Hand-over after the visit to a specialist maker of small machine axes, who sells through dealers to builders of bench machines. They want a servo-driven ball screw axis, delivered as one unit: AC servo motor with encoder, screw support and screw. They expect to sell 2,000 a year.

**Work.** It lifts 15 kg along the screw at 250 mm/s. Thrust is 360 N continuous and 1,070 N peak, both ways. The motor is rated 100 W, for a 100 V class three-phase amplifier giving 1.7 A continuous and 5.1 A peak.

**What it meets.**
- The slide carries its own nut, 40 mm long, for a right-hand 12 x 5 screw with 3/32 inch balls. It travels 100 mm; lead error may be 0.03 mm over that travel.
- The machine offers one flat pad, with four M4 threads 36 mm apart along the screw and 53 mm across. The screw runs 22.5 mm above it. The pad ends 15 mm behind the rear threads.
- The amplifier reads 2,000 lines a turn, an index and three commutation tracks as RS-422, and supplies 5 V. Short leads end in a 14S four-pole round plug and a 20-pole rectangular plug.
- The machine brings guide, guard, switches and, on upright axes, a restraint.

**Limits.** Overall length is 420 mm and mass 2.5 kg. Around and behind the pad there is 75 mm square about the screw's line; on one side only, cable fittings may reach 70 mm out.

**Surroundings.** Workshop air up to 40 °C, dust and light oil mist. Insulation to class B, with a protective earth.

**Service.** A dealer must be able to change the motor without taking the screw out of the machine.

**Cost.** Works cost should stay under €520.

The maker turns, mills, grinds, winds coils, cuts sheet, welds and assembles. Its suppliers cast, forge, mould, extrude, press, harden, plate and populate boards.

# The design

## What the slide asks of the motor

A 5 mm lead at 250 mm/s means 3,000 rpm. At 100 W that gives 100 / 314 = 0.32 N m.

With 90 % screw efficiency, thrust is 2π × 0.32 × 0.9 / 0.005 = 360 N. The peak of 1,070 N takes 0.95 N m. Lifting 15 kg takes 147 × 0.005 / (2π × 0.9) = 0.13 N m, so most of the torque is left for cutting and acceleration.

## One line, three separable groups

| Choice | Taken | Weighed against it | Why the other loses |
|---|---|---|---|
| Drive | Motor in line, 1:1 | Motor beside the screw, on a belt | The speeds already match. A 65 mm motor beside a 42 mm support reaches 21 + 32.5 + 32.5 = 86 mm from the axis; 37.5 is allowed |
| Thrust | Own bearing pair and a coupling | Rotor built on the screw | The motor's bearings would carry 1,070 N, and the motor couldn't come off alone |
| Screw's far end | Free | Second bearing | It needs a seat the pad doesn't offer, and the screw doesn't need it |
| Frame | Aluminium block | Steel block | About 155 cm³ weighs 0.42 kg in aluminium and 1.22 kg in steel; the extra 0.8 kg breaks the mass limit |

The overhung screw stands 173 mm from its collar. Its journal is only 8 mm. Taken as an 8 mm bar all the way, 180.5 mm from tip to bearing, it still buckles only at π² × 210,000 × 201 / (4 × 180.5²) = 3.2 kN, and its first whirl is estimated near 7,000 rpm.

## Keeping thrust out of the motor

Two 8 x 22 x 7 angular contact bearings sit back to back in a flanged housing. A cap clamps their outer rings and stands 0.3 mm off the housing, so ring width needs no shim. Its four M3 screws at 0.6 N m give 4 × 0.6 / (0.22 × 0.003) = 3.6 kN, against 1,070 N.

A locknut clamps the inner rings between two sleeves. The screw's weakest section in tension is the 6.5 mm thread relief: 1,070 / 33 = 32 MPa, plus the nut's clamp. That clamp isn't set yet; its torque and the relief's fatigue must be worked out before release.

The block takes the housing's 28 mm pilot at one end and the motor's 50 mm pilot at the other, bored in one set-up. Fits and run-outs are estimated to add up to 0.08 mm; the double disc coupling takes 0.15 mm and 2 N m. A plugged 6 mm hole lets a key reach the motor-side clamp screw, which is what makes the motor removable in the machine.

## Torque inside a 65 mm square

The stator bore is 28 mm and the stack 35 mm long. Rated torque needs a shear of 0.32 / (2π × 0.014² × 0.035) = 7.4 kPa, modest enough to go without a fan. Magnets and wrap measure 27.4 mm, leaving 0.3 mm of running gap.

Twelve teeth carry one coil each, which keeps the end turns short. With eight poles, cogging repeats every 15°, so the magnets stand in two rows turned by 7.5° to cancel it.

The torque constant is estimated at 0.21 N m/A: 0.36 N m at 1.7 A and 1.07 N m at 5.1 A. The back voltage at 3,000 rpm is about 0.21 × 314 / √3 = 38 V between lines. Hot phases of 1.8 ohm lose 3 × 1.7² × 1.8 = 16 W, for an estimated 60 K of rise.

The stack is shrunk into a finned shell for cooling, and a 3 mm dowel sets its angle. The front motor bearing is clamped and locates the rotor. The rear one floats on a wave spring giving 50 × 0.55 = 28 N once play and warmth have opened its room.

## Reading 2,000 lines

At 3,000 rpm the disc gives 100 kHz; the optical head is good for 200. The mask stands 0.4 mm from the glass, on the motor's side, so a push on the shaft opens the gap. A picked shim under the disc's hub sets it. The hub turns on the shaft for phasing, then a set screw holds it.

## Who makes what

At 2,000 a year, a die of some €12,000 spread over five years adds €1.20 a piece. That is less than milling pockets and bosses from solid, so the cost aim puts the motor's end pieces in die casting. The same aim has the screw bought finished: a thread grinder would stand idle most of the year.

| Pieces | Material | Process | What it asks of the shape |
|---|---|---|---|
| Block | 6061-T6 | Milled, anodised | Both bores reached in one set-up |
| Bearing housing, cap, sleeves, locknut | C45 | Turned; flats and squares milled; sleeves hardened and ground | Round seats first, flats and holes after |
| Front flange, rear bracket, encoder base and cover | A380 | Die-cast, machined, painted | Draft, even walls, stock on fits |
| Shell | 6063-T6 | Extruded, bored, anodised | Constant section |
| Bearing retainer | S235 | Laser-cut, tapped | Flat ring |
| Laminations | M400-50A | Stamped, 70 a motor | 0.5 mm sheet |
| End insulators | PBT-GF30 | Injection moulded | Everything on one side of a flat face |
| Motor shaft | C45 | Turned, ground | Steps falling both ways from one shoulder |
| Rotor core | 11SMnPb30 | Turned, bore ground | Plain ring |
| Disc hub | 6061-T6 | Turned | Bore and disc face together |
| Encoder board | FR4 | Etched and placed | Notches over the head's screws |
| Gasket, label | NBR, PET | Die-cut | Flat outline |

Bought: the C5 ground screw, bearings, coupling, magnets, code disc, optical head, glands and plugs. A rolled C7 screw is cheaper, but its grade allows 0.05 mm within any 300 mm and promises nothing tighter over 100.

## Leads on one side

The power lead enters the shell and the encoder lead the cover, each through an M16 gland. The earth core is screwed to a bare rib inside the shell. No wire ties the shell to the rear bracket, so the bracket lifts off freely. The tie screws pull bare end faces together, which bonds the frame.

## Building and servicing

1. Wind the stator, warm the shell to 180 °C and drop the stator in; connect the cores through the open rear.
2. Clamp the front bearing in its flange, fit and clip the rotor, lower the shell over it, add the bracket and draw up the tie screws.
3. Build the encoder, phase it with 1.5 A through two phases, and close the cover.
4. Close the thrust bearings in their housing, put them on the screw, and tighten the locknut and first coupling clamp.
5. Bolt this group, then the motor, to the block. Tighten the second clamp last, through the key hole.

To change a motor, the dealer disconnects both leads, pulls the plug from that hole, slackens one clamp and removes four M4 screws.

## Check against the brief

| Target | Verdict |
|---|---|
| 15 kg, 250 mm/s | Met by calculation: 0.13 of 0.32 N m, at 3,000 rpm |
| 360 N continuous, 1,070 N peak | Coupling and cap hold: 2 N m against 0.95, and 3.6 kN against 1,070 N. Screw not shown until the nut's clamp is set; torque constant and thrust bearing life to be tested |
| 100 W from the given amplifier | To be tested; estimate 0.36 N m at 1.7 A |
| 100 mm travel with a 40 mm nut | Met: 163 mm of track leaves 123 |
| Lead error 0.03 mm | Met: C5 allows 0.018 mm within any 300 |
| Pad and screw height | Met: holes 36 x 53 mm, axis 22.5 mm up; block's foot runs 19.5 mm behind the rear threads, the pad 15 |
| Encoder signals and plugs | Provided: 2,000 lines, leads for six RS-422 pairs, both plugs. The board's comparators and line drivers aren't in the model yet; signals to be tested |
| Length 420 mm | Met: 378 |
| 75 mm square; fittings 70 mm out | Body and glands met: 65.8 over the key hole's plug, and 58.5. The leads as drawn swing out to about 92: they need angled glands, or the buyer's word on that room |
| Mass 2.5 kg | About 2.2 by estimate; to be weighed |
| Class B at 40 °C | To be tested; estimate 60 K of rise |
| Protective earth | Provided; resistance to be tested |
| Dust and oil mist | To be tested |
| Motor changed in the machine | Met |
| €520 | Not costed; served by the cast end pieces and bought screw. Quotes and shop times have yet to be added up |

Weak spots, of which the first two stay open:

- **Stator fit.** It is 0.04 to 0.14 mm tight. In 40 °C air, 60 K of rise brings the frame to 100 °C, 80 K above the 20 °C at which the fit is measured. The shell then outgrows the stack by 11 × 10⁻⁶ × 54 × 80 = 0.048 mm, so the loosest pair loses its grip. The dowel then takes 0.95 / 0.0265 = 36 N. The stack's diameter must be held to ±0.02 mm instead of ±0.04; the fit is then 0.06 to 0.12 mm and keeps 0.012 when hot.
- **Shell stress.** The tightest pair stresses the plain wall to as much as 70,000 × 0.14 / 54 = 181 MPa, above the alloy's minimum yield of 170, and the edge of the dowel's hole to more. The narrower fit brings the wall down to 156 MPa; the hole's edge must be calculated too. This needs a trial.
- **No brake.** The screw can be driven back, so an upright axis depends on the machine's restraint.

design.py (build123d, millimetres) builds the pieces and their assembly, and ends with product, the parts list, where each made piece names the folder of its shop programs. Its other words: bodies: what moves as one, the first standing still; joins: how the copies of a body hold; joints: a tree, each at 0 in the pose drawn; cables: drawn only; order: each copy with the way it comes from, and how far; show: about six seconds of the product at work; stands: false if it is held, hung or bolted down; mounted: what a wall, door or bench holds; part_of: the larger machine; in_place: wound, tied or threaded where it sits; yearly: how many are made in a year; spec: the ratings, loads, sizes and flows of such a product; drives: what moves each axis; tools: tool points with their payload; tolerances: datums, sizes and fits that matter, by piece. Part 1 of 2:

FILE: design.py
"""Servo-driven ball screw axis: a 100 W AC servo motor with optical encoder, a bearing block and an overhung 12 x 5 ball screw."""

import math
from functools import cache

from build123d import *


# Every piece has its own z along the spindle, its x toward the glands and its y up.
# A name that ends in _X is a station along the spindle, measured from the motor's mounting face.

PITCH = {2.5: 0.45, 3: 0.5, 4: 0.7, 8: 1.0, 16: 1.5}
CLEAR = {2.5: 2.7, 3: 3.4, 4: 4.5}
LEAD_IN = 0.5
EDGE = 0.3
STOCK = 0.5  # on the machined faces of die castings
DRAFT_OUT, DRAFT_IN, ROOT_R, FOOT_R = 2, 3.5, 0.8, 0.5
DIAGONALS, SIDES = (45, 135, 225, 315), (0, 90, 180, 270)

# Motor face: 65 square, pilot 50 h7, four holes on PCD 80, shaft 8 x 30
FLANGE = 65
FLANGE_T, FLANGE_CORNER = 6, 2
PILOT_D, PILOT_L = 50, 3
BOLT_PCD, BOLT_HOLE = 80, 5
AXIS_Z = FLANGE / 2

# Block
BLOCK_L, BLOCK_H = 72, 45
BLOCK_FLANGE_T, BLOCK_FILLET, BLOCK_CORNER, BLOCK_EDGE = 7.5, 3, 0.5, 0.5
MOUNT_X, MOUNT_ALONG, MOUNT_ACROSS = -48, 36, 53
MOUNT_CBORE = 8  # for ISO 4762 M4
MOUNT_CBORE_DEPTH = 25
PILOT_DEPTH = PILOT_L + 0.5
CAVITY_D, CAVITY_L = 32, 54
KEY_HOLE = 6  # for the coupling's key, on the glands' side, so that the motor comes off with the block in the machine

# Fixed support of the screw
SUPPORT, SUPPORT_FLAT = 42, 32
HOUSING_T, CAP_T = 6, 3.7
CAP_GAP = 0.3  # the cap bears on the outer rings, and stands off the housing even when both rings are 0.12 narrow
HOUSING_D, HOUSING_L = 28, 20
SUPPORT_PCD, HEAD_WAY = 40, 7.5  # the heads of the ISO 4762 M4 pass through the cap and bear on the housing
CAP_PCD, CSK_HEAD, CSK = 33, 6.72, 6.9  # for ISO 10642 M3
SUPPORT_TAP, SUPPORT_DRILL = 12, 15
THRUST_BEARING = (8, 22, 7)  # 708 A, back to back: bore, outside, width
CAP_SPIGOT, CAP_HOLE = 2.5, 13
SEAL = (12, 18, 3)
CAP_LIP = 1.5
RING_RELIEF_D, RING_RELIEF, GREASE_GAP_D = 18.5, 1, 12.6
SLEEVE_D, SLEEVE_L = 12, 7.5
NUT_D, NUT_AF, NUT_T = 17, 14, 8
HOUSING_X = -BLOCK_L - HOUSING_T
CAP_X = HOUSING_X - CAP_GAP - CAP_T
THRUST_X = HOUSING_X + CAP_SPIGOT
COLLAR_X = THRUST_X - SLEEVE_L
NUT_X = THRUST_X + 2 * THRUST_BEARING[2] + SLEEVE_L

# Ball screw, right hand, for a 12 x 5 nut with balls of 3/32 inch on a 12.3 circle; z = 0 is the collar's shoulder
SCREW_D, LEAD = 12, 5
SCREW_FREE, COLLAR_L, NECK_L, NECK_D = 173, 4, 5, 9.4
TIP_CHAMFER = 1
BALL_D, BALL_CIRCLE = 2.381, 12.3
ARCH_R, CONTACT_ANGLE = 1.28, 45  # gothic arch, 0.54 of the ball: a ball touches both flanks and clears the root
GROOVE_TURN = 94
JOURNAL_L, THREAD_RELIEF, RELIEF_D, THREAD_END = 26.5, 2, 6.5, 38  # M8 x 1
DRIVE_D, DRIVE_END = 6, 49.5
CENTRE_D = 2.5  # 60 degree centre holes

# Double disc coupling: its two packs take 0.15 of offset, and the pilots' fits and run-outs add up to 0.08
COUPLING_D, COUPLING_L, COUPLING_HUB, COUPLING_PACK, COUPLING_WAY = 25, 32, 11, 2, 11
CLAMP_OFFSET, CLAMP_INSET, CLAMP_SEAT = 8, 3.5, 3.5
COUPLING_X = COLLAR_X + DRIVE_END - COUPLING_HUB
COUPLING_SPACER = COUPLING_L - 2 * (COUPLING_HUB + COUPLING_PACK)
KEY_X = COUPLING_X + COUPLING_L - CLAMP_INSET

# Motor frame
STEP, STEP_FLAT, STEP_T = 63, 38, 2
SHELL_L, SHELL_D, SHELL_AF = 66, 58, 62
FINS, FIN_PITCH, FIN_T, FIN_TIP_R, FIN_ROOT_R = 7, 6, 1.6, 0.6, 0.5
GLAND_LAND = 4 * FIN_PITCH + FIN_T  # solid between the fins on the far side
SHELL_RAW_BORE, SHELL_BORE = 52, 54
SPIGOT_L, SPIGOT_BORE, SPIGOT_GAP, SPIGOT_PLAY = 2, 48.6, 8, 0.03
TIE_R, TIE_L, TIE_PAD = 25, 75, 4.5
TIE_TAP, TIE_DRILL = 6, 6.8
BRACKET, BRACKET_FLAT, BRACKET_T, CORNER_R = 64, 40, 8, 2.5
WEB, RIM, BOSS_R = 3, 3, 3.4
FRONT_BEARING, REAR_BEARING = (10, 26, 8), (8, 22, 7)  # 6000 and 608
FRONT_BEARING_X, FRONT_HUB_D, FRONT_OPENING = -1.5, 32, 22
RETAINER_D, RETAINER_T, RETAINER_PCD, RETAINER_GAP = 41, 2, 34, 0.2  # it clamps the front bearing's outer ring, which stands proud of its hub
SHAFT_CLIP = (9.6, 1.0)  # DIN 471 10: groove and thickness
REAR_HUB_D, REAR_HUB_L, REAR_BEARING_OUT, WAVE_H, REAR_OPENING = 28, 4, 3, 1, 9
WAVES, WAVE_STRIP, WAVE_FREE = 3, (2, 0.3), 1.8  # 50 N/mm; the bearings' play and minus widths and the warm frame open its room by about 0.25, so it gives about 30 N
EARTH_R, EARTH_RIB_W, EARTH_RIB_L, EARTH_X, RIB_CUT_D = 22.8, 6, 10, 67, 52.4  # a rib of the extrusion, bored away but for this length, takes the earth screw
LUG_T, LUG_TURN, EARTH_WASHER_T = 0.8, -30, 0.6
SHELL_X = FLANGE_T + STEP_T
BRACKET_X = SHELL_X + SHELL_L
RETAINER_X = FRONT_BEARING_X + FRONT_BEARING[2]
FRONT_HUB_END = RETAINER_X - RETAINER_GAP
REAR_BEARING_X = BRACKET_X - REAR_BEARING_OUT
POWER_GLAND_X = 63

# Stator: 12 teeth, star connected
STATOR_X, STATOR_BORE = 15, 28
STATOR_GRIP = 0.08  # shrunk into the bare bore of the shell, which earths and cools it; 0.04 is left at 60 K of rise
STATOR_PIN, STATOR_PIN_X, PIN_NOTCH = (3, 5), 18, (3.1, 25.8)  # a dowel in the shell and a notch in the stack, width and floor, line up the tie screws' ways
LAMINATIONS, LAMINATION_T = 70, 0.5
TEETH, TOOTH_W, SLOT_MOUTH, TIE_NOTCH = 12, 3.6, 2, 3.4
SLOT_LIP, SLOT_TOP, TOOTH_ROOT, SLOT_R = 14.8, 15.4, 21.8, 0.5
# Liner and insulators keep 2 of creepage between wire and core; a wedge shuts each slot, and its blade parts the two phases in it.
LINER_T, LINER_EDGE, INSULATOR_T, INSULATOR_AF, GUARD_H, GUARD_T = 0.2, 14.3, 2, 46.4, 5, 1.1
WEDGE_IN, WEDGE_OUT, WEDGE_BLADE = 15, 15.8, 0.4
# 34 turns of wire 0.45, 0.49 over the enamel, lie in three layers of eleven and one more: 45 % copper in the room beside the winding needle's lane.
COIL_IN, COIL_OUT, NEEDLE_LANE, WIRE_D = 16, 21.4, 1.5, 0.49
COIL_START, COIL_FINISH = 18.6, 16.8  # where a coil's two ends leave it
STATOR_PIN_HOLE = STATOR_PIN[0] - 0.02  # an undersize reamer: the hole is open to the outside, and only its grip keeps the dowel in
STATOR_D = SHELL_BORE + STATOR_GRIP
STACK_L = LAMINATIONS * LAMINATION_T
TOOTH_ANGLE = 360 / TEETH

# Rotor: 8 poles
SHAFT_D, SHAFT_L = 8, 30
SHAFT_STOP_D, CORE_BORE, CORE_GRIP, SHAFT_BODY_D, SHAFT_TAIL_D = 14, 12, 0.022, 11.5, 7.5  # the core's bore and seat are both ground
BEARING_GRIP = 0.006  # k5
CORE_D, MAGNET_D, POLES, MAGNET_ARC, WRAP_T = 22, 27, 8, 41, 0.2
MAGNET_ROWS = 2  # the second row is turned by half a period of the cogging, so that it cancels that of the first
MAGNET_L, ROW_TURN = STACK_L / MAGNET_ROWS, 360 / math.lcm(TEETH, POLES) / MAGNET_ROWS
HUB_X, HUB_BORE, SHAFT_END_X = 86, 6, 97
HUB_SHIM = (6, 12, 0.3)  # DIN 988, between shoulder and hub; 0.1 to 0.5 is picked to give the mask its gap
HUB_SEAT_X = HUB_X - HUB_SHIM[2]

# Encoder
BASE, BASE_T, BASE_DRAFT = 63.5, 6, 4
BASE_FLOOR, BASE_MOUTH, BASE_PILOT, BASE_SCREW_R = 3.5, (55, 27), 18, 23
GASKET_T, GASKET_GAP, GASKET_SEAT_D = 1, 0.8, 71  # a turned recess: the cover lands on the base's corners, at a squeeze of 20 %
COVER, COVER_FLAT, COVER_L, COVER_DRAFT, COVER_EDGE = 62, 44, 34, 1.7, 1.2
COVER_WALL, COVER_LUG_R, COVER_CORE_D = 2.2, 4.5, 4.4
COVER_SCREW_R, RECESS_W, RECESS_DEPTH = 32.5, 7.6, 4.4
COVER_TAP, COVER_DRILL = 5.3, 6.1
GLAND_BOSS_D, GLAND_BOSS_TOP = 20, 37
LABEL_L, LABEL_W, LABEL_T, LABEL_R, LABEL_X = 26, 36, 0.1, 1.5, 104
LABEL_MARGIN, LABEL_SUNK, LABEL_SLOPE = 1.2, 0.3, 30
HUB_D, HUB_L, HUB_PILOT_D, HUB_PILOT_L, HUB_SCREW_Z = 16, 8, 10, 2, 4.5
DISC_D, DISC_T, TRACK_R = 36, 1, 15
MASK_GAP, LAMP_GAP, LAMP_D, LAMP_L = 0.4, 1, 5, 3.5  # the mask is on the motor's side of the disc, so that a push on the shaft moves the glass away from it
HEAD_IN, HEAD_THROAT, HEAD_OUT, HEAD_W, HEAD_EAR_T = 11.5, 19.5, 25, 17, 2
HEAD_SCREW = (19, 12)
HEAD_DOWEL, HEAD_DOWEL_AT, FORK_PLAY = (2, 8), (13.5, 6), 0.02  # two forks under the head stop on dowels in the base
HEAD_PIN_ROWS, HEAD_PIN_R, HEAD_PIN_PITCH, PIN_HOLE = 8, 22, 2, 0.8  # two pins a row: six pairs of signals, the sensor's 5 V and 0 V, the lamp's anode and cathode
POST_R, POST_L, POST_ANGLES = 22, 14, (60, 180, 300)
BOARD_D, BOARD_T = 52, 1.6
DRIVER_NOTCH = 6  # over each screw of the optical head, so that board and head come off as one
SOCKET_AT, SOCKET_WAYS, SOCKET_PITCH, SOCKET_H = -3, 15, 1.25, 4.25  # JST GH
BASE_X = BRACKET_X + BRACKET_T
GASKET_X = BASE_X + BASE_T - GASKET_GAP
COVER_X = GASKET_X + GASKET_GAP
DISC_X = HUB_X + HUB_L
BOARD_X = GASKET_X + POST_L
ENCODER_GLAND_X = 110

# Glands, M16 x 1.5
GLAND_AF, GLAND_HEX, GLAND_NUT_Z, GLAND_H, GLAND_BORE, GLAND_WAY = 19, 5, 5.6, 21.5, 11, 8.2
GLAND_THREAD, GLAND_BODY_H, GLAND_SEAT, GLAND_LIP, GLAND_SQUEEZE = 8, 14.5, 10.5, 2, 1.1
GLAND_SEAL_Z, GLAND_SEAL_L = GLAND_SEAT - GLAND_SQUEEZE / 2, GLAND_H - GLAND_LIP - GLAND_SEAT + GLAND_SQUEEZE

# Leads and their plugs: place of the mouth, then heading, dip and roll of the cable's way out
POWER_D, ENCODER_D = 6, 8
POWER_PLUG = ((-251, -43, 66), 43, 16, 8)
SADDLE_Z, SADDLE_SCREW, POWER_PLUG_L, BUSHING_END = 53, 10, 57.5, 68.5
SLEEVE_OUT, SLEEVE_TURN, SLEEVE_BEND, SLEEVE_BEND_R, SLEEVE_RUN = 10, 272, 23, 20, 44.5
ENCODER_PLUG = ((-192.5, 66.5, 26.2), -17.5, 14, 0)
HOOD_L, HOOD_W, HOOD_T, HOOD_SHOULDER, HOOD_NECK, HOOD_SLEEVE = 43, 39, 17, 30, 18, 21
HOOD_TAPER_Z, HOOD_TAPER = 33.5, 1
STICKER, STICKER_Z = (26, 6.5), 20


def polar(radius, angle):
    return radius * math.cos(math.radians(angle)), radius * math.sin(math.radians(angle))


def lean(height, angle):
    return height * math.tan(math.radians(angle))


def on_diagonals(radius):
    return [polar(radius, angle) for angle in DIAGONALS]


def on_sides(radius):
    return [polar(radius, angle) for angle in SIDES]


def octagon_points(across, flat):
    a, f = across / 2, flat / 2
    return [(a, -f), (a, f), (f, a), (-f, a), (-a, f), (-a, -f), (-f, -a), (f, -a)]


def octagon(across, flat, z=0, radius=0):
    """A square with cut corners."""
    with BuildSketch(Plane.XY.offset(z)) as sketch:
        Polygon(*octagon_points(across, flat), align=None)
        if radius:
            fillet(sketch.vertices(), radius)
    return sketch.sketch


def section(points, plane=Plane.XZ):
    """Half of a round piece, as (radius, z) corners."""
    with BuildSketch(plane) as sketch:
        Polygon(*points, align=None)
    return sketch.sketch


def turned(outside, inside=None):
    """Half of a turned piece, from (diameter, z) corners outside and inside, both with z rising."""
    inside = inside or [(0, outside[0][1]), (0, outside[-1][1])]
    return section([(d / 2, z) for d, z in [*outside, *reversed(inside)]])


def ring(bore, outside, z0, z1):
    return turned([(outside, z0), (outside, z1)], [(bore, z0), (bore, z1)])


@cache
def blind_thread(d, tapped, drilled):
    """The room of a blind tapped hole, from z = 0 down."""
    core = (d - PITCH[d]) / 2
    with BuildPart() as hole:
        revolve(section([(0, 0), (d / 2, 0), (d / 2, -tapped), (core, -tapped), (core, -drilled), (0, -drilled - lean(core, 31))]))
    return hole.part


def tray(across, z, lug, bosses=(), radius=BOSS_R - 0.4):
    """The mouth of a cored pocket: a square, less a lug round each cover screw and bosses that grow out of the wall, (distance from the axis, angle)."""
    with BuildSketch(Plane.XY.offset(z)) as sketch:
        Rectangle(across, across)
        with Locations(*on_diagonals(COVER_SCREW_R + math.sqrt(2) * (FLANGE / 2 - lug))):
            RectangleRounded(FLANGE, FLANGE, lug, mode=Mode.SUBTRACT)
        for distance, angle in bosses:
            with Locations(Rot(0, 0, angle) * Pos(distance + FLANGE / 2, 0)):
                SlotCenterToCenter(FLANGE, 2 * radius, mode=Mode.SUBTRACT)
        fillet(corners(sketch.face()), 1.8)
    return sketch.sketch


def corners(face):
    """The vertices of an outline at which it has a kink."""
    edges = face.outer_wire().edges()
    kinked = []
    for vertex in face.outer_wire().vertices():
        a, b = [e.tangent_at(end) for e in edges for end in (0, 1) if (e.position_at(end) - Vector(vertex)).length < 1e-5]
        if abs(a.dot(b)) < 0.999:
            kinked.append(vertex)
    return kinked


def level_edges(part, z):
    return [edge for edge in part.edges() if all(abs(edge.position_at(t).Z - z) < 1e-4 for t in (0, 0.5, 1))]


def feet(part, z, least, most=FLANGE):
    """The edges at z that run round the axis, between two diameters."""
    return [edge for edge in level_edges(part, z) if edge.geom_type == GeomType.CIRCLE and (edge.arc_center - Vector(0, 0, z)).length < 1e-3 and least < 2 * edge.radius < most]


def centre_hole(z, way):
    """(diameter, z) of a 60 degree centre in the end at z; way points into the metal."""
    return [(CENTRE_D, z), (0, z + way * lean(CENTRE_D / 2, 60))][::way]


# ---------------------------------------------------------------- screw, support and block

SCREW_FREE_END = [(SCREW_D - 2 * TIP_CHAMFER, -SCREW_FREE), (SCREW_D, TIP_CHAMFER - SCREW_FREE), (SCREW_D, -COLLAR_L - NECK_L),
                  (NECK_D, -COLLAR_L - NECK_L), (NECK_D, -COLLAR_L), (SCREW_D, -COLLAR_L), (SCREW_D, 0)]
JOURNAL_D = THRUST_BEARING[0] + BEARING_GRIP
SCREW_DRIVE_END = [(JOURNAL_D, 0), (JOURNAL_D, JOURNAL_L - LEAD_IN), (JOURNAL_D - 2 * LEAD_IN, JOURNAL_L), (RELIEF_D, JOURNAL_L),
                   (RELIEF_D, JOURNAL_L + THREAD_RELIEF), (8, JOURNAL_L + THREAD_RELIEF),
                   (8, THREAD_END - 0.75), (RELIEF_D, THREAD_END), (DRIVE_D, THREAD_END), (DRIVE_D, DRIVE_END - LEAD_IN), (DRIVE_D - 2 * LEAD_IN, DRIVE_END)]
GROOVE_START = -SCREW_FREE - LEAD
GROOVE_END = -COLLAR_L - NECK_L + 1.5 * ARCH_R
LEAD_ANGLE = math.degrees(math.atan(LEAD / math.pi / BALL_CIRCLE))
ARCH_OUT, ARCH_ASIDE = polar(ARCH_R - BALL_D / 2, CONTACT_ANGLE)  # from a ball's centre to the centre of each flank


def groove(turns):
    """The room of the ball track over so many turns, from z = 0 up; the arch stands square to the helix."""
    with BuildPart() as track:
        with BuildLine():
            path = Helix(LEAD, turns * LEAD, BALL_CIRCLE / 2)
        with BuildSketch(Plane(path @ 0, x_dir=(1, 0, 0), z_dir=(0, *polar(1, LEAD_ANGLE)))):
            with Locations((ARCH_OUT, ARCH_ASIDE)):
                Circle(ARCH_R)
            with Locations((ARCH_OUT, -ARCH_ASIDE)):
                Circle(ARCH_R, mode=Mode.INTERSECT)
            Rectangle(2 * BALL_D, 2 * BALL_D, align=(Align.MIN, Align.CENTER), mode=Mode.SUBTRACT)
        sweep(path=path, is_frenet=True)
    return track.part


def make_ball_screw():
    """Bought finished from a ball screw maker: hardened, straightened, then track and end ground between the same centres. Its matched nut goes on the host's slide."""
    whole, rest = divmod((GROOVE_END - GROOVE_START) / LEAD, 1)
    one_turn, last_turn = groove(1), groove(rest)
    with BuildPart() as screw:
        revolve(turned(SCREW_FREE_END + SCREW_DRIVE_END, centre_hole(-SCREW_FREE, 1) + centre_hole(DRIVE_END, -1)))
        for k in range(int(whole) + 1):
            with Locations((0, 0, GROOVE_START + k * LEAD)):
                add(one_turn if k < whole else last_turn, mode=Mode.SUBTRACT)
    return screw.part


SEAT_DEPTH = CAP_SPIGOT + 2 * THRUST_BEARING[2]
HOUSING_BORE = [(THRUST_BEARING[1] + 2 * LEAD_IN, 0), (THRUST_BEARING[1], LEAD_IN), (THRUST_BEARING[1], SEAT_DEPTH), (RING_RELIEF_D, SEAT_DEPTH),
                (RING_RELIEF_D, SEAT_DEPTH + RING_RELIEF), (GREASE_GAP_D, SEAT_DEPTH + RING_RELIEF), (GREASE_GAP_D, HOUSING_L)]
HOUSING_PILOT = [(HOUSING_D - 0.02, HOUSING_T), (HOUSING_D - 0.02, HOUSING_L - LEAD_IN), (HOUSING_D - 0.02 - 2 * LEAD_IN, HOUSING_L)]


def make_bearing_housing():
    with BuildPart() as housing:
        extrude(octagon(SUPPORT, SUPPORT_FLAT), HOUSING_T)
        revolve(turned(HOUSING_PILOT))
        revolve(turned(HOUSING_BORE), mode=Mode.SUBTRACT)
        with Locations(*on_diagonals(SUPPORT_PCD / 2)):
            Hole(CLEAR[4] / 2)
        with Locations(*on_sides(CAP_PCD / 2)):
            Hole(3 / 2)
    return housing.part


CAP_L = CAP_T + CAP_GAP + CAP_SPIGOT
CAP_PILOT = [(THRUST_BEARING[1] - 0.04, CAP_T), (THRUST_BEARING[1] - 0.04, CAP_L - EDGE), (THRUST_BEARING[1] - 0.04 - 2 * EDGE, CAP_L)]
CAP_BORE = [(CAP_HOLE, 0), (CAP_HOLE, CAP_LIP), (SEAL[1], CAP_LIP), (SEAL[1], CAP_L - EDGE), (SEAL[1] + 2 * EDGE, CAP_L)]


def make_bearing_cap():
    with BuildPart() as cap:
        extrude(octagon(SUPPORT, SUPPORT_FLAT), CAP_T)
        revolve(turned(CAP_PILOT))
        revolve(turned(CAP_BORE), mode=Mode.SUBTRACT)
        with Locations(*on_diagonals(SUPPORT_PCD / 2)):
            Hole(HEAD_WAY / 2)
        with Locations(Plane.YX):
            with Locations(*on_sides(CAP_PCD / 2)):
                CounterSinkHole(CLEAR[3] / 2, CSK / 2, counter_sink_angle=90)
    return cap.part


def bush(d, length, edge, z=0):
    """(diameter, z) of a round face with both edges broken; a negative edge is for a bore."""
    return [(d - 2 * edge, z), (d, z + abs(edge)), (d, z + length - abs(edge)), (d - 2 * edge, z + length)]


SLEEVE_BORE = THRUST_BEARING[0] + 0.03


def make_sleeve():
    with BuildPart() as sleeve:
        revolve(turned(bush(SLEEVE_D, SLEEVE_L, EDGE), bush(SLEEVE_BORE, SLEEVE_L, -EDGE)))
    return sleeve.part


def make_locknut():
    with BuildPart() as nut:
        revolve(turned(bush(NUT_D, NUT_T, LEAD_IN), [(8, 0), (8, NUT_T)]))
        Box(NUT_AF, NUT_AF, 2 * NUT_T, rotation=(0, 0, 45), mode=Mode.INTERSECT)
        with BuildSketch(Plane.YZ):
            with Locations((0, NUT_T / 2)):
                Circle(3 / 2)
        extrude(amount=NUT_D, mode=Mode.SUBTRACT)
    return nut.part


MOUNT_HOLES = [(x, MOUNT_X + z) for x in (-MOUNT_ACROSS / 2, MOUNT_ACROSS / 2) for z in (-MOUNT_ALONG / 2, MOUNT_ALONG / 2)]


def make_block():
    with BuildPart() as block:
        extrude(octagon(FLANGE, FLANGE - 2 * BLOCK_CORNER), -BLOCK_FLANGE_T)
        chamfer(level_edges(block, 0), BLOCK_EDGE)
        with BuildSketch(Plane.YZ) as side:
            with Locations((0, -BLOCK_FLANGE_T)):
                Rectangle(BLOCK_H, BLOCK_L - BLOCK_FLANGE_T, align=(Align.CENTER, Align.MAX))
                Rectangle(FLANGE - 2 * BLOCK_CORNER, BLOCK_FLANGE_T / 2, align=(Align.CENTER, Align.MIN))
            fillet([v for v in side.vertices().group_by(Axis.Y)[1] if abs(v.X) < BLOCK_H / 2 + 1], BLOCK_FILLET)
        extrude(amount=FLANGE / 2, both=True)
        chamfer(level_edges(block, -BLOCK_L), BLOCK_EDGE)
        with BuildSketch(Plane.XY.offset(-BLOCK_L)):
            with GridLocations(FLANGE, BLOCK_H, 2, 2):
                RegularPolygon(BLOCK_EDGE, 4)
        extrude(amount=BLOCK_L - BLOCK_FLANGE_T - BLOCK_FILLET, mode=Mode.SUBTRACT)
        revolve(turned([(HOUSING_D + 2 * LEAD_IN, -BLOCK_L), (HOUSING_D, LEAD_IN - BLOCK_L), (HOUSING_D, -CAVITY_L), (CAVITY_D, -CAVITY_L), (CAVITY_D, -PILOT_DEPTH),
                        (PILOT_D, -PILOT_DEPTH), (PILOT_D, -LEAD_IN), (PILOT_D + 2 * LEAD_IN, 0)]), mode=Mode.SUBTRACT)
        with Locations(*on_diagonals(BOLT_PCD / 2)):
            Hole(4 / 2, BLOCK_FLANGE_T + 1)
        with Locations(Plane.YX.offset(BLOCK_L)):
            with Locations(*on_diagonals(SUPPORT_PCD / 2)):
                add(blind_thread(4, SUPPORT_TAP, SUPPORT_DRILL), mode=Mode.SUBTRACT)
        with Locations(*[Location((x, BLOCK_H / 2, z), (-90, 0, 0)) for x, z in MOUNT_HOLES]):
            CounterBoreHole(CLEAR[4] / 2, MOUNT_CBORE / 2, MOUNT_CBORE_DEPTH)
        with BuildSketch(Plane.YZ):
            with Locations((-CLAMP_OFFSET, KEY_X)):
                Circle(KEY_HOLE / 2)
        extrude(amount=FLANGE, mode=Mode.SUBTRACT)
    return block.part


# ---------------------------------------------------------------- motor frame

SPIGOT_D = SHELL_BORE - SPIGOT_PLAY


def spigot_casting(z, way):
    """The four arcs that centre an end piece in the shell, as cast on the face at z; the tie screws pass between them."""
    top, slope = z + way * SPIGOT_L, lean(SPIGOT_L, DRAFT_IN)
    with BuildPart() as spigot:
        revolve(section([(SPIGOT_BORE / 2, z), (SHELL_BORE / 2 + STOCK + slope, z), (SHELL_BORE / 2 + STOCK, top), (SPIGOT_BORE / 2 + slope, top)]))
        with BuildSketch(Plane.XY.offset(top)):
            with PolarLocations(TIE_R, 4, DIAGONALS[0]):
                Rectangle(SPIGOT_GAP, SPIGOT_GAP)
        extrude(amount=-way * (SPIGOT_L + 1), taper=DRAFT_IN, mode=Mode.SUBTRACT)
    return spigot.part


def cored(d, mouth, floor):
    """(diameter, z) of a cored seat, with its stock and draft."""
    return [(d - STOCK - 2 * lean(abs(floor - mouth), DRAFT_OUT), floor), (d - STOCK, mouth)]


FLANGE_CORE = cored(FRONT_OPENING, FRONT_BEARING_X + STOCK, -PILOT_L - STOCK) + cored(FRONT_BEARING[1], FRONT_HUB_END + STOCK, FRONT_BEARING_X + STOCK)


@cache
def front_flange_casting():
    top = SHELL_X + STOCK
    with BuildPart() as casting:
        extrude(octagon(FLANGE, FLANGE - 2 * FLANGE_CORNER, -STOCK), FLANGE_T + STOCK, taper=DRAFT_OUT)
        extrude(octagon(STEP, STEP_FLAT, FLANGE_T, CORNER_R), STEP_T + STOCK, taper=DRAFT_IN)
        revolve(turned([(PILOT_D + 2 * STOCK, -PILOT_L - STOCK), (PILOT_D + 2 * STOCK + 2 * lean(PILOT_L, DRAFT_IN), -STOCK)]))
        with BuildSketch(Plane.XY.offset(top)) as pocket:
            Circle(SPIGOT_BORE / 2 - EDGE)
            with Locations(*on_diagonals(TIE_R)):
                Circle(BOSS_R, mode=Mode.SUBTRACT)
            fillet(corners(pocket.face()), 1.5)
        extrude(amount=-SHELL_X, taper=DRAFT_IN, mode=Mode.SUBTRACT)
        with BuildSketch() as hub:
            Circle(FRONT_HUB_D / 2 + lean(FRONT_HUB_END, DRAFT_OUT))
            with Locations(*on_sides(RETAINER_PCD / 2)):
                Circle(BOSS_R)
            fillet(corners(hub.face()), 1.5)
        extrude(amount=FRONT_HUB_END + STOCK, taper=DRAFT_OUT)
        fillet(level_edges(casting, STOCK), ROOT_R)
        add(spigot_casting(top, 1))
        fillet(feet(casting, -STOCK, PILOT_D) + feet(casting, top, SHELL_BORE), FOOT_R)
        revolve(turned(FLANGE_CORE), mode=Mode.SUBTRACT)
    return casting.part


HUB_FACE_D = RETAINER_D + 0.5
FLANGE_FRONT = [(FRONT_OPENING, -PILOT_L), (PILOT_D - 0.02 - 2 * LEAD_IN, -PILOT_L), (PILOT_D - 0.02, LEAD_IN - PILOT_L), (PILOT_D - 0.02, 0)]
FLANGE_SPIGOT = [(SPIGOT_D, SHELL_X), (SPIGOT_D, SHELL_X + SPIGOT_L - EDGE), (SPIGOT_D - 2 * EDGE, SHELL_X + SPIGOT_L)]
FLANGE_BORE = [(FRONT_OPENING, -PILOT_L), (FRONT_OPENING, FRONT_BEARING_X), (FRONT_BEARING[1], FRONT_BEARING_X), (FRONT_BEARING[1], FRONT_HUB_END - LEAD_IN),
               (FRONT_BEARING[1] + 2 * LEAD_IN, FRONT_HUB_END)]
SWING = 100


def faced(profile, way):
    """What a lathe takes off one side of a casting, beyond a profile that runs from the middle outward."""
    far = profile[0][1] + way * 5
    return section([(d / 2, z) for d, z in [(0, profile[0][1]), *profile, (SWING, profile[-1][1]), (SWING, far), (0, far)]])


def make_front_flange():
    with BuildPart() as flange:
        add(front_flange_casting())
        revolve(faced(FLANGE_FRONT[1:], -1), mode=Mode.SUBTRACT)
        revolve(faced(FLANGE_SPIGOT[::-1], 1), mode=Mode.SUBTRACT)
        revolve(turned(FLANGE_BORE), mode=Mode.SUBTRACT)
        revolve(ring(0, HUB_FACE_D, FRONT_HUB_END, FRONT_HUB_END + 1), mode=Mode.SUBTRACT)
        with Locations(Plane.YX.offset(PILOT_L)):
            with Locations(*on_sides(RETAINER_PCD / 2)):
                CounterSinkHole(CLEAR[3] / 2, CSK / 2, counter_sink_angle=90)
        with Locations(*on_diagonals(BOLT_PCD / 2)):
            Hole(BOLT_HOLE / 2)
        with Locations(*[(x, y, SHELL_X + STOCK) for x, y in on_diagonals(TIE_R)]):
            add(blind_thread(3, TIE_TAP, TIE_DRILL), mode=Mode.SUBTRACT)
    return flange.part


def make_bearing_retainer():
    with BuildPart() as retainer:
        revolve(ring(FRONT_OPENING, RETAINER_D, 0, RETAINER_T))
        with Locations(*on_sides(RETAINER_PCD / 2)):
            Hole(3 / 2)
    return retainer.part


@cache
def shell_profile():
    """The extruded section: a tube with seven fins a side, whose tips lie on a square, and one rib inside."""
    with BuildSketch() as room:
        Circle(SHELL_RAW_BORE / 2)
        SlotCenterPoint((0, SHELL_D / 2), (0, EARTH_R), EARTH_RIB_W, mode=Mode.SUBTRACT)
        fillet(corners(room.face()), 2 * FIN_ROOT_R)
    with BuildSketch() as profile:
        Circle(SHELL_D / 2)
        with GridLocations(0, FIN_PITCH, 1, FINS):
            RectangleRounded(SHELL_AF, FIN_T, FIN_TIP_R)
        with GridLocations(FIN_PITCH, 0, FINS, 1):
            RectangleRounded(FIN_T, SHELL_AF, FIN_TIP_R)
        with Locations((SHELL_AF / 4, 0)):
            RectangleRounded(SHELL_AF / 2, GLAND_LAND, FIN_TIP_R)
        fillet(corners(profile.face()), FIN_ROOT_R)
        add(room.sketch, mode=Mode.SUBTRACT)
        with Locations(*on_diagonals(TIE_R)):
            Circle(CLEAR[3] / 2, mode=Mode.SUBTRACT)
    return profile.sketch


STATOR_SEAT = STATOR_X + STACK_L - SHELL_X
REAR_SEAT = SPIGOT_L + 0.5
EARTH_Z = EARTH_X - SHELL_X
SHELL_FRONT_BORE = [(SHELL_BORE + 2 * LEAD_IN, 0), (SHELL_BORE, LEAD_IN), (SHELL_BORE, STATOR_SEAT), (RIB_CUT_D, STATOR_SEAT), (RIB_CUT_D, EARTH_Z - EARTH_RIB_L)]
SHELL_REAR_BORE = [(RIB_CUT_D, EARTH_Z), (RIB_CUT_D, SHELL_L - REAR_SEAT), (SHELL_BORE, SHELL_L - REAR_SEAT), (SHELL_BORE, SHELL_L - LEAD_IN), (SHELL_BORE + 2 * LEAD_IN, SHELL_L)]


def make_shell():
    with BuildPart() as shell:
        extrude(shell_profile(), SHELL_L)
        revolve(turned(SHELL_FRONT_BORE), mode=Mode.SUBTRACT)
        revolve(turned(SHELL_REAR_BORE), mode=Mode.SUBTRACT)
        with BuildSketch(Plane.YZ):
            with Locations((0, POWER_GLAND_X - SHELL_X)):
                Circle(16 / 2)
            with Locations((0, STATOR_PIN_X - SHELL_X)):
                Circle(STATOR_PIN_HOLE / 2)
        extrude(amount=SHELL_AF, mode=Mode.SUBTRACT)
        with Locations((0, EARTH_R, EARTH_Z)):
            Hole(3 / 2, EARTH_RIB_L)
    return shell.part


BASE_SCREWS = [(0, BASE_SCREW_R), (0, -BASE_SCREW_R)]
REAR_SEAT_FLOOR = REAR_BEARING[2] - REAR_BEARING_OUT + WAVE_H
BRACKET_CORE = (cored(REAR_OPENING, REAR_SEAT_FLOOR - STOCK, BRACKET_T + STOCK + SPIGOT_L) + cored(REAR_BEARING[1], -REAR_HUB_L - STOCK, REAR_SEAT_FLOOR - STOCK))[::-1]


@cache
def rear_bracket_casting():
    top = BRACKET_T + STOCK
    with BuildPart() as casting:
        extrude(octagon(BRACKET, BRACKET_FLAT, -STOCK, CORNER_R), top + STOCK, taper=DRAFT_OUT)
        mouth = tray(BRACKET - 2 * RIM, top, BOSS_R, [(BASE_SCREW_R, 90), (BASE_SCREW_R, 270)])
        extrude(mouth, WEB - top, taper=DRAFT_IN, mode=Mode.SUBTRACT)
        fillet(level_edges(casting, WEB), ROOT_R)
        with BuildSketch(Plane.XY.offset(WEB)):
            with PolarLocations(TIE_R + BOSS_R, 4, DIAGONALS[0]):
                SlotCenterToCenter(2 * BOSS_R, 2 * BOSS_R + 0.4)
        extrude(amount=TIE_PAD - WEB, taper=DRAFT_IN)
        root = REAR_HUB_D + 2 * lean(REAR_HUB_L, DRAFT_IN)
        pilot = BASE_PILOT + 2 * STOCK
        revolve(turned([(REAR_HUB_D, -REAR_HUB_L - STOCK), (root, -STOCK), (root, WEB), (REAR_HUB_D - 0.2, top), (pilot + 2 * lean(SPIGOT_L, DRAFT_IN), top), (pilot, top + SPIGOT_L)]))
        add(spigot_casting(-STOCK, -1))
        fillet(feet(casting, -STOCK, REAR_HUB_D, SPIGOT_BORE - 1) + feet(casting, -STOCK, SHELL_BORE) + feet(casting, top, BASE_PILOT, REAR_HUB_D - 1), FOOT_R)
        revolve(turned(BRACKET_CORE), mode=Mode.SUBTRACT)
    return casting.part


BRACKET_FRONT = [(REAR_HUB_D + 2, -REAR_HUB_L), (REAR_HUB_D + 2, -SPIGOT_L), (SPIGOT_D - 2 * EDGE, -SPIGOT_L), (SPIGOT_D, EDGE - SPIGOT_L), (SPIGOT_D, 0)]
BRACKET_REAR = [(BASE_PILOT - 0.02 - 2 * EDGE, BRACKET_T + SPIGOT_L), (BASE_PILOT - 0.02, BRACKET_T + SPIGOT_L - EDGE), (BASE_PILOT - 0.02, BRACKET_T)]
BRACKET_BORE = [(REAR_BEARING[1] + 0.01 + 2 * LEAD_IN, -REAR_HUB_L), (REAR_BEARING[1] + 0.01, LEAD_IN - REAR_HUB_L), (REAR_BEARING[1] + 0.01, REAR_SEAT_FLOOR),
                (REAR_OPENING, REAR_SEAT_FLOOR), (REAR_OPENING, BRACKET_T + SPIGOT_L)]


def make_rear_bracket():
    with BuildPart() as bracket:
        add(rear_bracket_casting())
        revolve(faced(BRACKET_FRONT, -1), mode=Mode.SUBTRACT)
        revolve(faced(BRACKET_REAR, 1), mode=Mode.SUBTRACT)
        revolve(turned(BRACKET_BORE), mode=Mode.SUBTRACT)
        with Locations(*on_diagonals(TIE_R)):
            Hole(CLEAR[3] / 2)
        with Locations(*[(x, y, BRACKET_T) for x, y in on_diagonals(COVER_SCREW_R) + BASE_SCREWS]):
            add(blind_thread(3, COVER_TAP, COVER_DRILL), mode=Mode.SUBTRACT)
    return bracket.part


# ---------------------------------------------------------------- stator and rotor

def slot_side(radius):
    """Half the width of a slot between two parallel-sided teeth."""
    return lean(radius, TOOTH_ANGLE / 2) - TOOTH_W / 2 / math.cos(math.radians(TOOTH_ANGLE / 2))


# A slot lies along x; each half of its floor stands square to the tooth beside it.
SLOT_BOTTOM = TOOTH_ROOT / math.cos(math.radians(TOOTH_ANGLE / 2))
SLOT_CORNER = polar(math.hypot(TOOTH_ROOT, TOOTH_W / 2), TOOTH_ANGLE / 2 - math.degrees(math.atan(TOOTH_W / 2 / TOOTH_ROOT)))
SLOT_HALF = [(STATOR_BORE / 2 - 1, SLOT_MOUTH / 2), (SLOT_LIP, SLOT_MOUTH / 2), (SLOT_TOP, slot_side(SLOT_TOP)), SLOT_CORNER]
SLOT = [*[(u, -v) for u, v in SLOT_HALF], (SLOT_BOTTOM, 0), *SLOT_HALF[::-1]]


@cache
def slot():
    with BuildSketch() as sketch:
        Polygon(*SLOT, align=None)
        fillet([v for v in sketch.vertices() if v.X > SLOT_TOP + 1], SLOT_R)
    return sketch.sketch


def make_lamination():
    with BuildPart() as lamination:
        with BuildSketch():
            Circle(STATOR_D / 2)
            Circle(STATOR_BORE / 2, mode=Mode.SUBTRACT)
            with PolarLocations(0, TEETH):
                add(slot(), mode=Mode.SUBTRACT)
            with PolarLocations(TIE_R + TIE_NOTCH / 2, 4, DIAGONALS[0]):
                SlotCenterToCenter(TIE_NOTCH, TIE_NOTCH, mode=Mode.SUBTRACT)
            with Locations((PIN_NOTCH[1], 0)):
                RectangleRounded(PIN_NOTCH[0], PIN_NOTCH[0], EDGE, align=(Align.MIN, Align.CENTER), mode=Mode.SUBTRACT)
        extrude(amount=LAMINATION_T)
    return lamination.part


def dodecagon(apothem, z):
    """A flat behind each tooth."""
    with BuildSketch(Plane.XY.offset(z)) as sketch:
        RegularPolygon(apothem, TEETH, major_radius=False)
    return sketch.sketch


def make_end_insulator():
    """Covers the teeth's ends; a wall outside and a post on each tooth keep the coils in place."""
    with BuildPart() as insulator:
        extrude(dodecagon(INSULATOR_AF / 2, 0), GUARD_H, taper=1)
        extrude(dodecagon(INSULATOR_AF / 2 - GUARD_T, GUARD_H), INSULATOR_T - GUARD_H, taper=1, mode=Mode.SUBTRACT)
        fillet(level_edges(insulator, INSULATOR_T), LINER_T)
        with BuildSketch():
            Circle(STATOR_BORE / 2 + 0.1)
            with PolarLocations(0, TEETH):
                add(slot())
        extrude(amount=INSULATOR_T, mode=Mode.SUBTRACT)
        with BuildSketch(Plane.XY.offset(INSULATOR_T)):
            with PolarLocations(SLOT_LIP + 0.1, TEETH, TOOTH_ANGLE / 2):
                Rectangle(GUARD_T, TOOTH_W - 0.2)
        extrude(amount=GUARD_H - INSULATOR_T, taper=1)
    return insulator.part


LINER_L = STACK_L + 2 * INSULATOR_T


def make_slot_liner():
    """Its edges turn down into the slot's mouth, and so cover the tips of the teeth."""
    with BuildPart() as liner:
        with BuildSketch():
            add(slot())
            offset(amount=-LINER_T, mode=Mode.SUBTRACT)
            Rectangle(2 * LINER_EDGE, TOOTH_W * 2, mode=Mode.SUBTRACT)
        extrude(amount=LINER_L)
    return liner.part


def make_slot_wedge():
    """Pushed in after winding: the foot lies on the liner behind the mouth, and the blade stands in the needle's lane."""
    with BuildPart() as wedge:
        with BuildSketch():
            add(slot())
            offset(amount=-LINER_T)
            Rectangle(2 * WEDGE_IN, STATOR_D, mode=Mode.SUBTRACT)
            with Locations((WEDGE_OUT, WEDGE_BLADE / 2 + TOOTH_W), (WEDGE_OUT, -WEDGE_BLADE / 2 - TOOTH_W)):
                Rectangle(STATOR_D, 2 * TOOTH_W, align=(Align.MIN, Align.CENTER), mode=Mode.SUBTRACT)
        extrude(amount=LINER_L)
    return wedge.part


def coil_build(radius):
    """How far a coil stands off its liner, where it leaves half of the needle's lane."""
    return lean(radius, TOOTH_ANGLE / 2) - TOOTH_W / 2 - LINER_T - NEEDLE_LANE / 2 / math.cos(math.radians(TOOTH_ANGLE / 2))


def make_coil():
    """Round one tooth, which points along x; z = 0 is the middle of the stack."""
    window = TOOTH_W + 2 * LINER_T
    with BuildPart() as coil:
        for radius in (COIL_IN, COIL_OUT):
            build = coil_build(radius)
            with BuildSketch(Plane.YZ.offset(radius)):
                RectangleRounded(window + 2 * build, LINER_L + 2 * build, build)
        loft()
        Box(2 * STATOR_D, window, LINER_L, mode=Mode.SUBTRACT)
    return coil.part


SHAFT_CLIP_Z = FRONT_BEARING_X - SHAFT_CLIP[1] - 0.1
FRONT_JOURNAL_D, REAR_JOURNAL_D = FRONT_BEARING[0] + BEARING_GRIP, REAR_BEARING[0] + BEARING_GRIP
FRONT_JOURNAL_X, REAR_JOURNAL_END = SHAFT_CLIP_Z - 2, REAR_BEARING_X + REAR_BEARING[2] + 0.5
CORE_SEAT_D, HUB_SEAT_D = CORE_BORE + CORE_GRIP, HUB_BORE - 0.02
SHAFT_FRONT = [(SHAFT_D - 2 * LEAD_IN, -SHAFT_L), (SHAFT_D, LEAD_IN - SHAFT_L), (SHAFT_D, FRONT_JOURNAL_X), (FRONT_JOURNAL_D - 2 * LEAD_IN, FRONT_JOURNAL_X),
               (FRONT_JOURNAL_D, FRONT_JOURNAL_X + LEAD_IN), (FRONT_JOURNAL_D, RETAINER_X), (SHAFT_STOP_D, RETAINER_X)]
SHAFT_REAR = [(SHAFT_STOP_D, STATOR_X), (CORE_SEAT_D, STATOR_X), (CORE_SEAT_D, STATOR_X + STACK_L), (SHAFT_BODY_D, STATOR_X + STACK_L + 1), (SHAFT_BODY_D, REAR_BEARING_X),
              (REAR_JOURNAL_D, REAR_BEARING_X), (REAR_JOURNAL_D, REAR_JOURNAL_END), (SHAFT_TAIL_D, REAR_JOURNAL_END + LEAD_IN), (SHAFT_TAIL_D, HUB_SEAT_X),
              (HUB_SEAT_D, HUB_SEAT_X), (HUB_SEAT_D, SHAFT_END_X - LEAD_IN), (HUB_SEAT_D - 2 * LEAD_IN, SHAFT_END_X)]


def make_motor_shaft():
    with BuildPart() as shaft:
        revolve(turned(SHAFT_FRONT + SHAFT_REAR, centre_hole(-SHAFT_L, 1) + centre_hole(SHAFT_END_X, -1)))
        revolve(ring(SHAFT_CLIP[0], SHAFT_STOP_D, SHAFT_CLIP_Z, FRONT_BEARING_X), mode=Mode.SUBTRACT)
    return shaft.part


def make_rotor_core():
    with BuildPart() as core:
        revolve(turned(bush(CORE_D, STACK_L, EDGE), bush(CORE_BORE, STACK_L, -LEAD_IN)))
    return core.part


def make_magnet():
    with BuildPart() as magnet:
        revolve(ring(CORE_D + 0.1, MAGNET_D, 0, MAGNET_L), revolution_arc=MAGNET_ARC)
    return magnet.part


def make_ring(bore, outside, length):
    """Any plain bought ring or pin: shim, washer, disc, tape, tube or seal."""
    with BuildPart() as plain:
        revolve(ring(bore, outside, 0, length))
    return plain.part


# ---------------------------------------------------------------- encoder

HEAD_SCREWS = [(HEAD_SCREW[0], side * HEAD_SCREW[1]) for side in (1, -1)]
POSTS = [polar(POST_R, angle) for angle in POST_ANGLES]
HEAD_DOWELS = [(HEAD_DOWEL_AT[0], side * HEAD_DOWEL_AT[1]) for side in (1, -1)]
HEAD_PIN_PLACES = [(HEAD_PIN_R + side * HEAD_PIN_PITCH / 2, ((HEAD_PIN_ROWS - 1) / 2 - row) * HEAD_PIN_PITCH) for row in range(HEAD_PIN_ROWS) for side in (-1, 1)]


@cache
def encoder_base_casting():
    top = BASE_T + STOCK
    with BuildPart() as casting:
        extrude(octagon(BASE, BRACKET_FLAT, -STOCK, CORNER_R), top + STOCK, taper=BASE_DRAFT)
        extrude(octagon(*BASE_MOUTH, top, CORNER_R), BASE_FLOOR - top, taper=2 * DRAFT_IN, mode=Mode.SUBTRACT)
        with Locations(*[(x, y, BASE_FLOOR) for x, y in POSTS + HEAD_SCREWS]):
            Cone(BOSS_R - 0.3, BOSS_R - 0.6, top - BASE_FLOOR, align=(Align.CENTER, Align.CENTER, Align.MIN))
        fillet(level_edges(casting, BASE_FLOOR), ROOT_R)
        revolve(turned(cored(BASE_PILOT, BASE_FLOOR, -STOCK)), mode=Mode.SUBTRACT)
    return casting.part


BASE_BORE = [(BASE_PILOT + 2 * EDGE, 0), (BASE_PILOT, EDGE), (BASE_PILOT, BASE_FLOOR)]


def make_encoder_base():
    with BuildPart() as base:
        add(encoder_base_casting())
        revolve(ring(0, SWING, -1, 0), mode=Mode.SUBTRACT)
        revolve(ring(0, SWING, BASE_T, BASE_T + 1), mode=Mode.SUBTRACT)
        revolve(ring(0, GASKET_SEAT_D, BASE_T - GASKET_GAP, BASE_T), mode=Mode.SUBTRACT)
        revolve(turned(BASE_BORE), mode=Mode.SUBTRACT)
        with Locations(*on_diagonals(COVER_SCREW_R), *BASE_SCREWS):
            Hole(CLEAR[3] / 2)
        with Locations(*POSTS, *HEAD_SCREWS):
            Hole(2.5 / 2)
        with Locations(*HEAD_DOWELS):
            Hole(HEAD_DOWEL[0] / 2)
    return base.part


GASKET_R, GASKET_INSIDE, GASKET_NOTCH = GASKET_SEAT_D / 2 - EDGE, (COVER - 8, 23), 3.6
GASKET_CORNER = 45 - math.degrees(math.acos(COVER / 2 / GASKET_R))
GASKET_OUTSIDE = [polar(GASKET_R, angle + k * GASKET_CORNER / 3) for angle in DIAGONALS for k in (-3, -1, 1, 3)]


def make_gasket():
    with BuildPart() as gasket:
        with BuildSketch():
            Polygon(*GASKET_OUTSIDE, align=None)
            Polygon(*octagon_points(*GASKET_INSIDE), align=None, mode=Mode.SUBTRACT)
            with PolarLocations(COVER_SCREW_R + GASKET_NOTCH, 4, DIAGONALS[0]):
                SlotCenterToCenter(2 * GASKET_NOTCH, GASKET_NOTCH, mode=Mode.SUBTRACT)
        extrude(amount=GASKET_T)
    return gasket.part


COVER_SEAT = COVER_L - RECESS_DEPTH

GLAND_BOSS_Z, LABEL_Z = ENCODER_GLAND_X - COVER_X, LABEL_X - COVER_X
LABEL_FACE = Plane((0, COVER / 2 - lean(LABEL_Z, COVER_DRAFT), LABEL_Z), x_dir=(0, *polar(1, 90 + COVER_DRAFT)), z_dir=(0, *polar(1, COVER_DRAFT)))


@cache
def cover_room():
    with BuildPart() as room:
        extrude(tray(COVER - 2 * COVER_WALL, 0, COVER_LUG_R), COVER_L - COVER_WALL, taper=COVER_DRAFT)
        fillet(room.faces().sort_by(Axis.Z)[-1].edges(), 0.5)
    return room.part


@cache
def cover_screw_cores():
    with BuildPart() as cores:
        with Locations(*on_diagonals(COVER_SCREW_R)):
            Cone(COVER_CORE_D / 2, CLEAR[3] / 2, COVER_SEAT, align=(Align.CENTER, Align.CENTER, Align.MIN))
    return cores.part


@cache
def encoder_cover_casting():
    boss = Plane.YZ.offset(GLAND_BOSS_TOP) * Pos(0, GLAND_BOSS_Z)
    with BuildPart() as casting:
        extrude(octagon(COVER, COVER_FLAT, 0, CORNER_R), COVER_L, taper=COVER_DRAFT)
        fillet(casting.faces().sort_by(Axis.Z)[-1].edges(), COVER_EDGE)
        with Locations(boss):
            Cone(GLAND_BOSS_D / 2 + lean(GLAND_THREAD, DRAFT_OUT), GLAND_BOSS_D / 2, GLAND_THREAD, align=(Align.CENTER, Align.CENTER, Align.MAX))
            Cone(6.3, 6.9, 12, align=(Align.CENTER, Align.CENTER, Align.MAX), mode=Mode.SUBTRACT)
        add(cover_room(), mode=Mode.SUBTRACT)
        add(cover_screw_cores(), mode=Mode.SUBTRACT)
        with BuildSketch(Plane.XY.offset(COVER_L)):
            with PolarLocations(COVER_SCREW_R + RECESS_W / 2, 4, DIAGONALS[0]):
                SlotCenterToCenter(RECESS_W, RECESS_W)
        extrude(amount=-RECESS_DEPTH, taper=DRAFT_IN, mode=Mode.SUBTRACT)
        with BuildSketch(LABEL_FACE.offset(LABEL_SUNK)):
            RectangleRounded(LABEL_L + 2 * LABEL_MARGIN, LABEL_W + 2 * LABEL_MARGIN, LABEL_R + LABEL_MARGIN)
        extrude(amount=-2 * LABEL_SUNK, taper=LABEL_SLOPE, mode=Mode.SUBTRACT)
    return casting.part


def make_encoder_cover():
    with BuildPart() as cover:
        add(encoder_cover_casting())
        with BuildSketch(Plane.YZ.offset(GLAND_BOSS_TOP)):
            with Locations((0, GLAND_BOSS_Z)):
                Circle(16 / 2)
        extrude(amount=-12, mode=Mode.SUBTRACT)
    return cover.part


def make_label(length=LABEL_L, width=LABEL_W, radius=LABEL_R):
    with BuildPart() as label:
        with BuildSketch():
            RectangleRounded(length, width, radius)
        extrude(amount=LABEL_T)
    return label.part


HUB_OUTSIDE = [(HUB_D - 2 * EDGE, 0), (HUB_D, EDGE), (HUB_D, HUB_L), (HUB_PILOT_D - 0.05, HUB_L), (HUB_PILOT_D - 0.05, HUB_L + HUB_PILOT_L - EDGE),
               (HUB_PILOT_D - 0.05 - 2 * EDGE, HUB_L + HUB_PILOT_L)]


def make_disc_hub():
    with BuildPart() as hub:
        revolve(turned(HUB_OUTSIDE, bush(HUB_BORE, HUB_L + HUB_PILOT_L, -EDGE)))
        with BuildSketch(Plane.YZ):
            with Locations((0, HUB_SCREW_Z)):
                Circle(3 / 2)
        extrude(amount=HUB_D, mode=Mode.SUBTRACT)
    return hub.part


DISC_Z = DISC_X - GASKET_X
SENSOR_T = 1
SENSOR_Z, LAMP_Z = DISC_Z - MASK_GAP - SENSOR_T, DISC_Z + DISC_T + LAMP_GAP


def make_optical_head():
    """The holder that straddles the disc; z = 0 stands on the base. It slides in toward the axis until its forks stop on the dowels."""
    with BuildPart() as head:
        with BuildSketch(Plane.XZ):
            Polygon((HEAD_IN, 0), (HEAD_OUT, 0), (HEAD_OUT, POST_L), (HEAD_THROAT, POST_L), (HEAD_THROAT, POST_L - 1), (HEAD_IN, POST_L - 1), (HEAD_IN, LAMP_Z),
                    (HEAD_THROAT, LAMP_Z), (HEAD_THROAT, SENSOR_Z), (HEAD_IN, SENSOR_Z), align=None)
        extrude(amount=HEAD_W / 2, both=True)
        with BuildSketch():
            with Locations((HEAD_SCREW[0], 0)):
                SlotCenterToCenter(2 * HEAD_SCREW[1], 6, rotation=90)
            with Locations(*HEAD_SCREWS):
                Circle(CLEAR[2.5] / 2, mode=Mode.SUBTRACT)
        extrude(amount=HEAD_EAR_T)
        with BuildSketch():
            for x, y in HEAD_DOWELS:
                SlotCenterPoint((HEAD_IN, y), (x - FORK_PLAY / 2, y), HEAD_DOWEL[0] + FORK_PLAY)
                with Locations((HEAD_IN, y)):
                    RegularPolygon(HEAD_DOWEL[0] / 2 + LEAD_IN, 4)
        extrude(amount=HEAD_DOWEL[1] - (GASKET_X - BASE_X) + LEAD_IN, mode=Mode.SUBTRACT)
        with Locations((TRACK_R, 0, LAMP_Z)):
            Cylinder(LAMP_D / 2, LAMP_L, align=(Align.CENTER, Align.CENTER, Align.MIN), mode=Mode.SUBTRACT)
        with BuildSketch(Plane.XY.offset(POST_L)):
            with Locations(*HEAD_PIN_PLACES):
                Circle(0.3)
        extrude(amount=BOARD_T + 1)
    return head.part


def make_light_source():
    with BuildPart() as lamp:
        Cylinder(LAMP_D / 2, LAMP_L, align=(Align.CENTER, Align.CENTER, Align.MIN))
        fillet(lamp.edges().sort_by(Axis.Z)[0], 2.3)
    return lamp.part


def make_sensor():
    with BuildPart() as sensor:
        Box(6, 10, SENSOR_T, align=(Align.CENTER, Align.CENTER, Align.MIN))
    return sensor.part


def make_post():
    with BuildPart() as post:
        with BuildSketch():
            RegularPolygon(5 / 2, 6, major_radius=False)
        extrude(amount=POST_L)
        revolve(ring(0, 2.5, -5, 0))
        revolve(ring(0, 2.5, POST_L - 7, POST_L), mode=Mode.SUBTRACT)
    return post.part


def make_encoder_board():
    with BuildPart() as board:
        with BuildSketch():
            Circle(BOARD_D / 2)
            with Locations(*POSTS):
                Circle(CLEAR[2.5] / 2, mode=Mode.SUBTRACT)
            with Locations(*HEAD_PIN_PLACES):
                Circle(PIN_HOLE / 2, mode=Mode.SUBTRACT)
            for x, y in HEAD_SCREWS:
                SlotCenterPoint((2 * x, 2 * y), (x, y), DRIVER_NOTCH, mode=Mode.SUBTRACT)
        extrude(amount=BOARD_T)
    return board.part


SOCKET_W = (SOCKET_WAYS - 1) * SOCKET_PITCH + 4.5
SOCKET_BACK, SOCKET_MOUTH, LEAD_PLUG_END = -1.6, 2.45, 4.8


def lead_plug_nose():
    """The plug's section, with the key that lets it in one way only; it looks along x."""
    with BuildSketch(Plane.YZ.offset(SOCKET_BACK + 0.7)) as nose:
        with Locations((0, SOCKET_H / 2 - 0.2)):
            Rectangle(SOCKET_W - 2, SOCKET_H - 1.6)
        with Locations((SOCKET_W / 4, SOCKET_H - 1)):
            Rectangle(2, 0.8)
    return nose.sketch


def make_board_socket():
    with BuildPart() as socket:
        with Locations((SOCKET_BACK, 0)):
            Box(SOCKET_MOUTH - SOCKET_BACK, SOCKET_W, SOCKET_H, align=(Align.MIN, Align.CENTER, Align.MIN))
        extrude(lead_plug_nose(), 5, mode=Mode.SUBTRACT)
    return socket.part


def make_lead_plug():
    with BuildPart() as plug:
        extrude(lead_plug_nose(), LEAD_PLUG_END - SOCKET_BACK - 0.7)
    return plug.part


# ---------------------------------------------------------------- standard parts

def make_inner_ring(bore, outside, width):
    with BuildPart() as inner:
        revolve(turned([(bore + 0.32 * (outside - bore), z) for z in (0, width)], bush(bore, width, -EDGE)))
        with Locations((0, 0, width / 2)):
            Torus((bore + outside) / 4, 0.14 * (outside - bore) + 0.04, mode=Mode.SUBTRACT)
    return inner.part


def make_outer_ring(bore, outside, width):
    inside, land = bore + 0.32 * (outside - bore) + 0.5, outside - 0.28 * (outside - bore)
    with BuildPart() as outer:
        revolve(turned(bush(outside, width, EDGE), [(land, 0), (land, width)]))
        for z in (EDGE, width - 2 * EDGE):
            revolve(ring(inside, land, z, z + EDGE))
        with Locations((0, 0, width / 2)):
            with PolarLocations((bore + outside) / 4, 7):
                Sphere(0.14 * (outside - bore))
    return outer.part


def make_seal():
    """Lip and rim are drawn 0.15 into the sleeve and the cap."""
    bore, outside, width = SEAL
    with BuildPart() as seal:
        revolve(turned([(outside + 0.3, 0), (outside + 0.3, width)], [(bore + 1, 0), (bore + 1, 1), (bore - 0.3, 2), (bore + 0.8, width)]))
        revolve(ring(bore + 2.4, outside - 2, 1, width), mode=Mode.SUBTRACT)
    return seal.part


def make_blanking_plug():
    """Its shank is drawn 0.2 a side into the hole."""
    with BuildPart() as plug:
        revolve(turned([(KEY_HOLE - 0.6, -6), (KEY_HOLE + 0.4, -5), (KEY_HOLE + 0.4, 0), (KEY_HOLE + 3, 0), (KEY_HOLE + 3, 0.8)], [(0, -6), (0, -4.5), (3.4, -4.5), (3.4, 0.8)]))
    return plug.part


def make_circlip(bore, outside, thickness, ear_at, gap):
    with BuildPart() as clip:
        with BuildSketch():
            Circle(outside / 2)
            Circle(bore / 2, mode=Mode.SUBTRACT)
            ears = [(ear_at, side * (gap / 2 + 1.4)) for side in (1, -1)]
            with Locations(*ears):
                Circle(1.5)
                Circle(0.7, mode=Mode.SUBTRACT)
            Rectangle(outside, gap, align=(Align.MIN, Align.CENTER), mode=Mode.SUBTRACT)
        extrude(amount=thickness)
    return clip.part
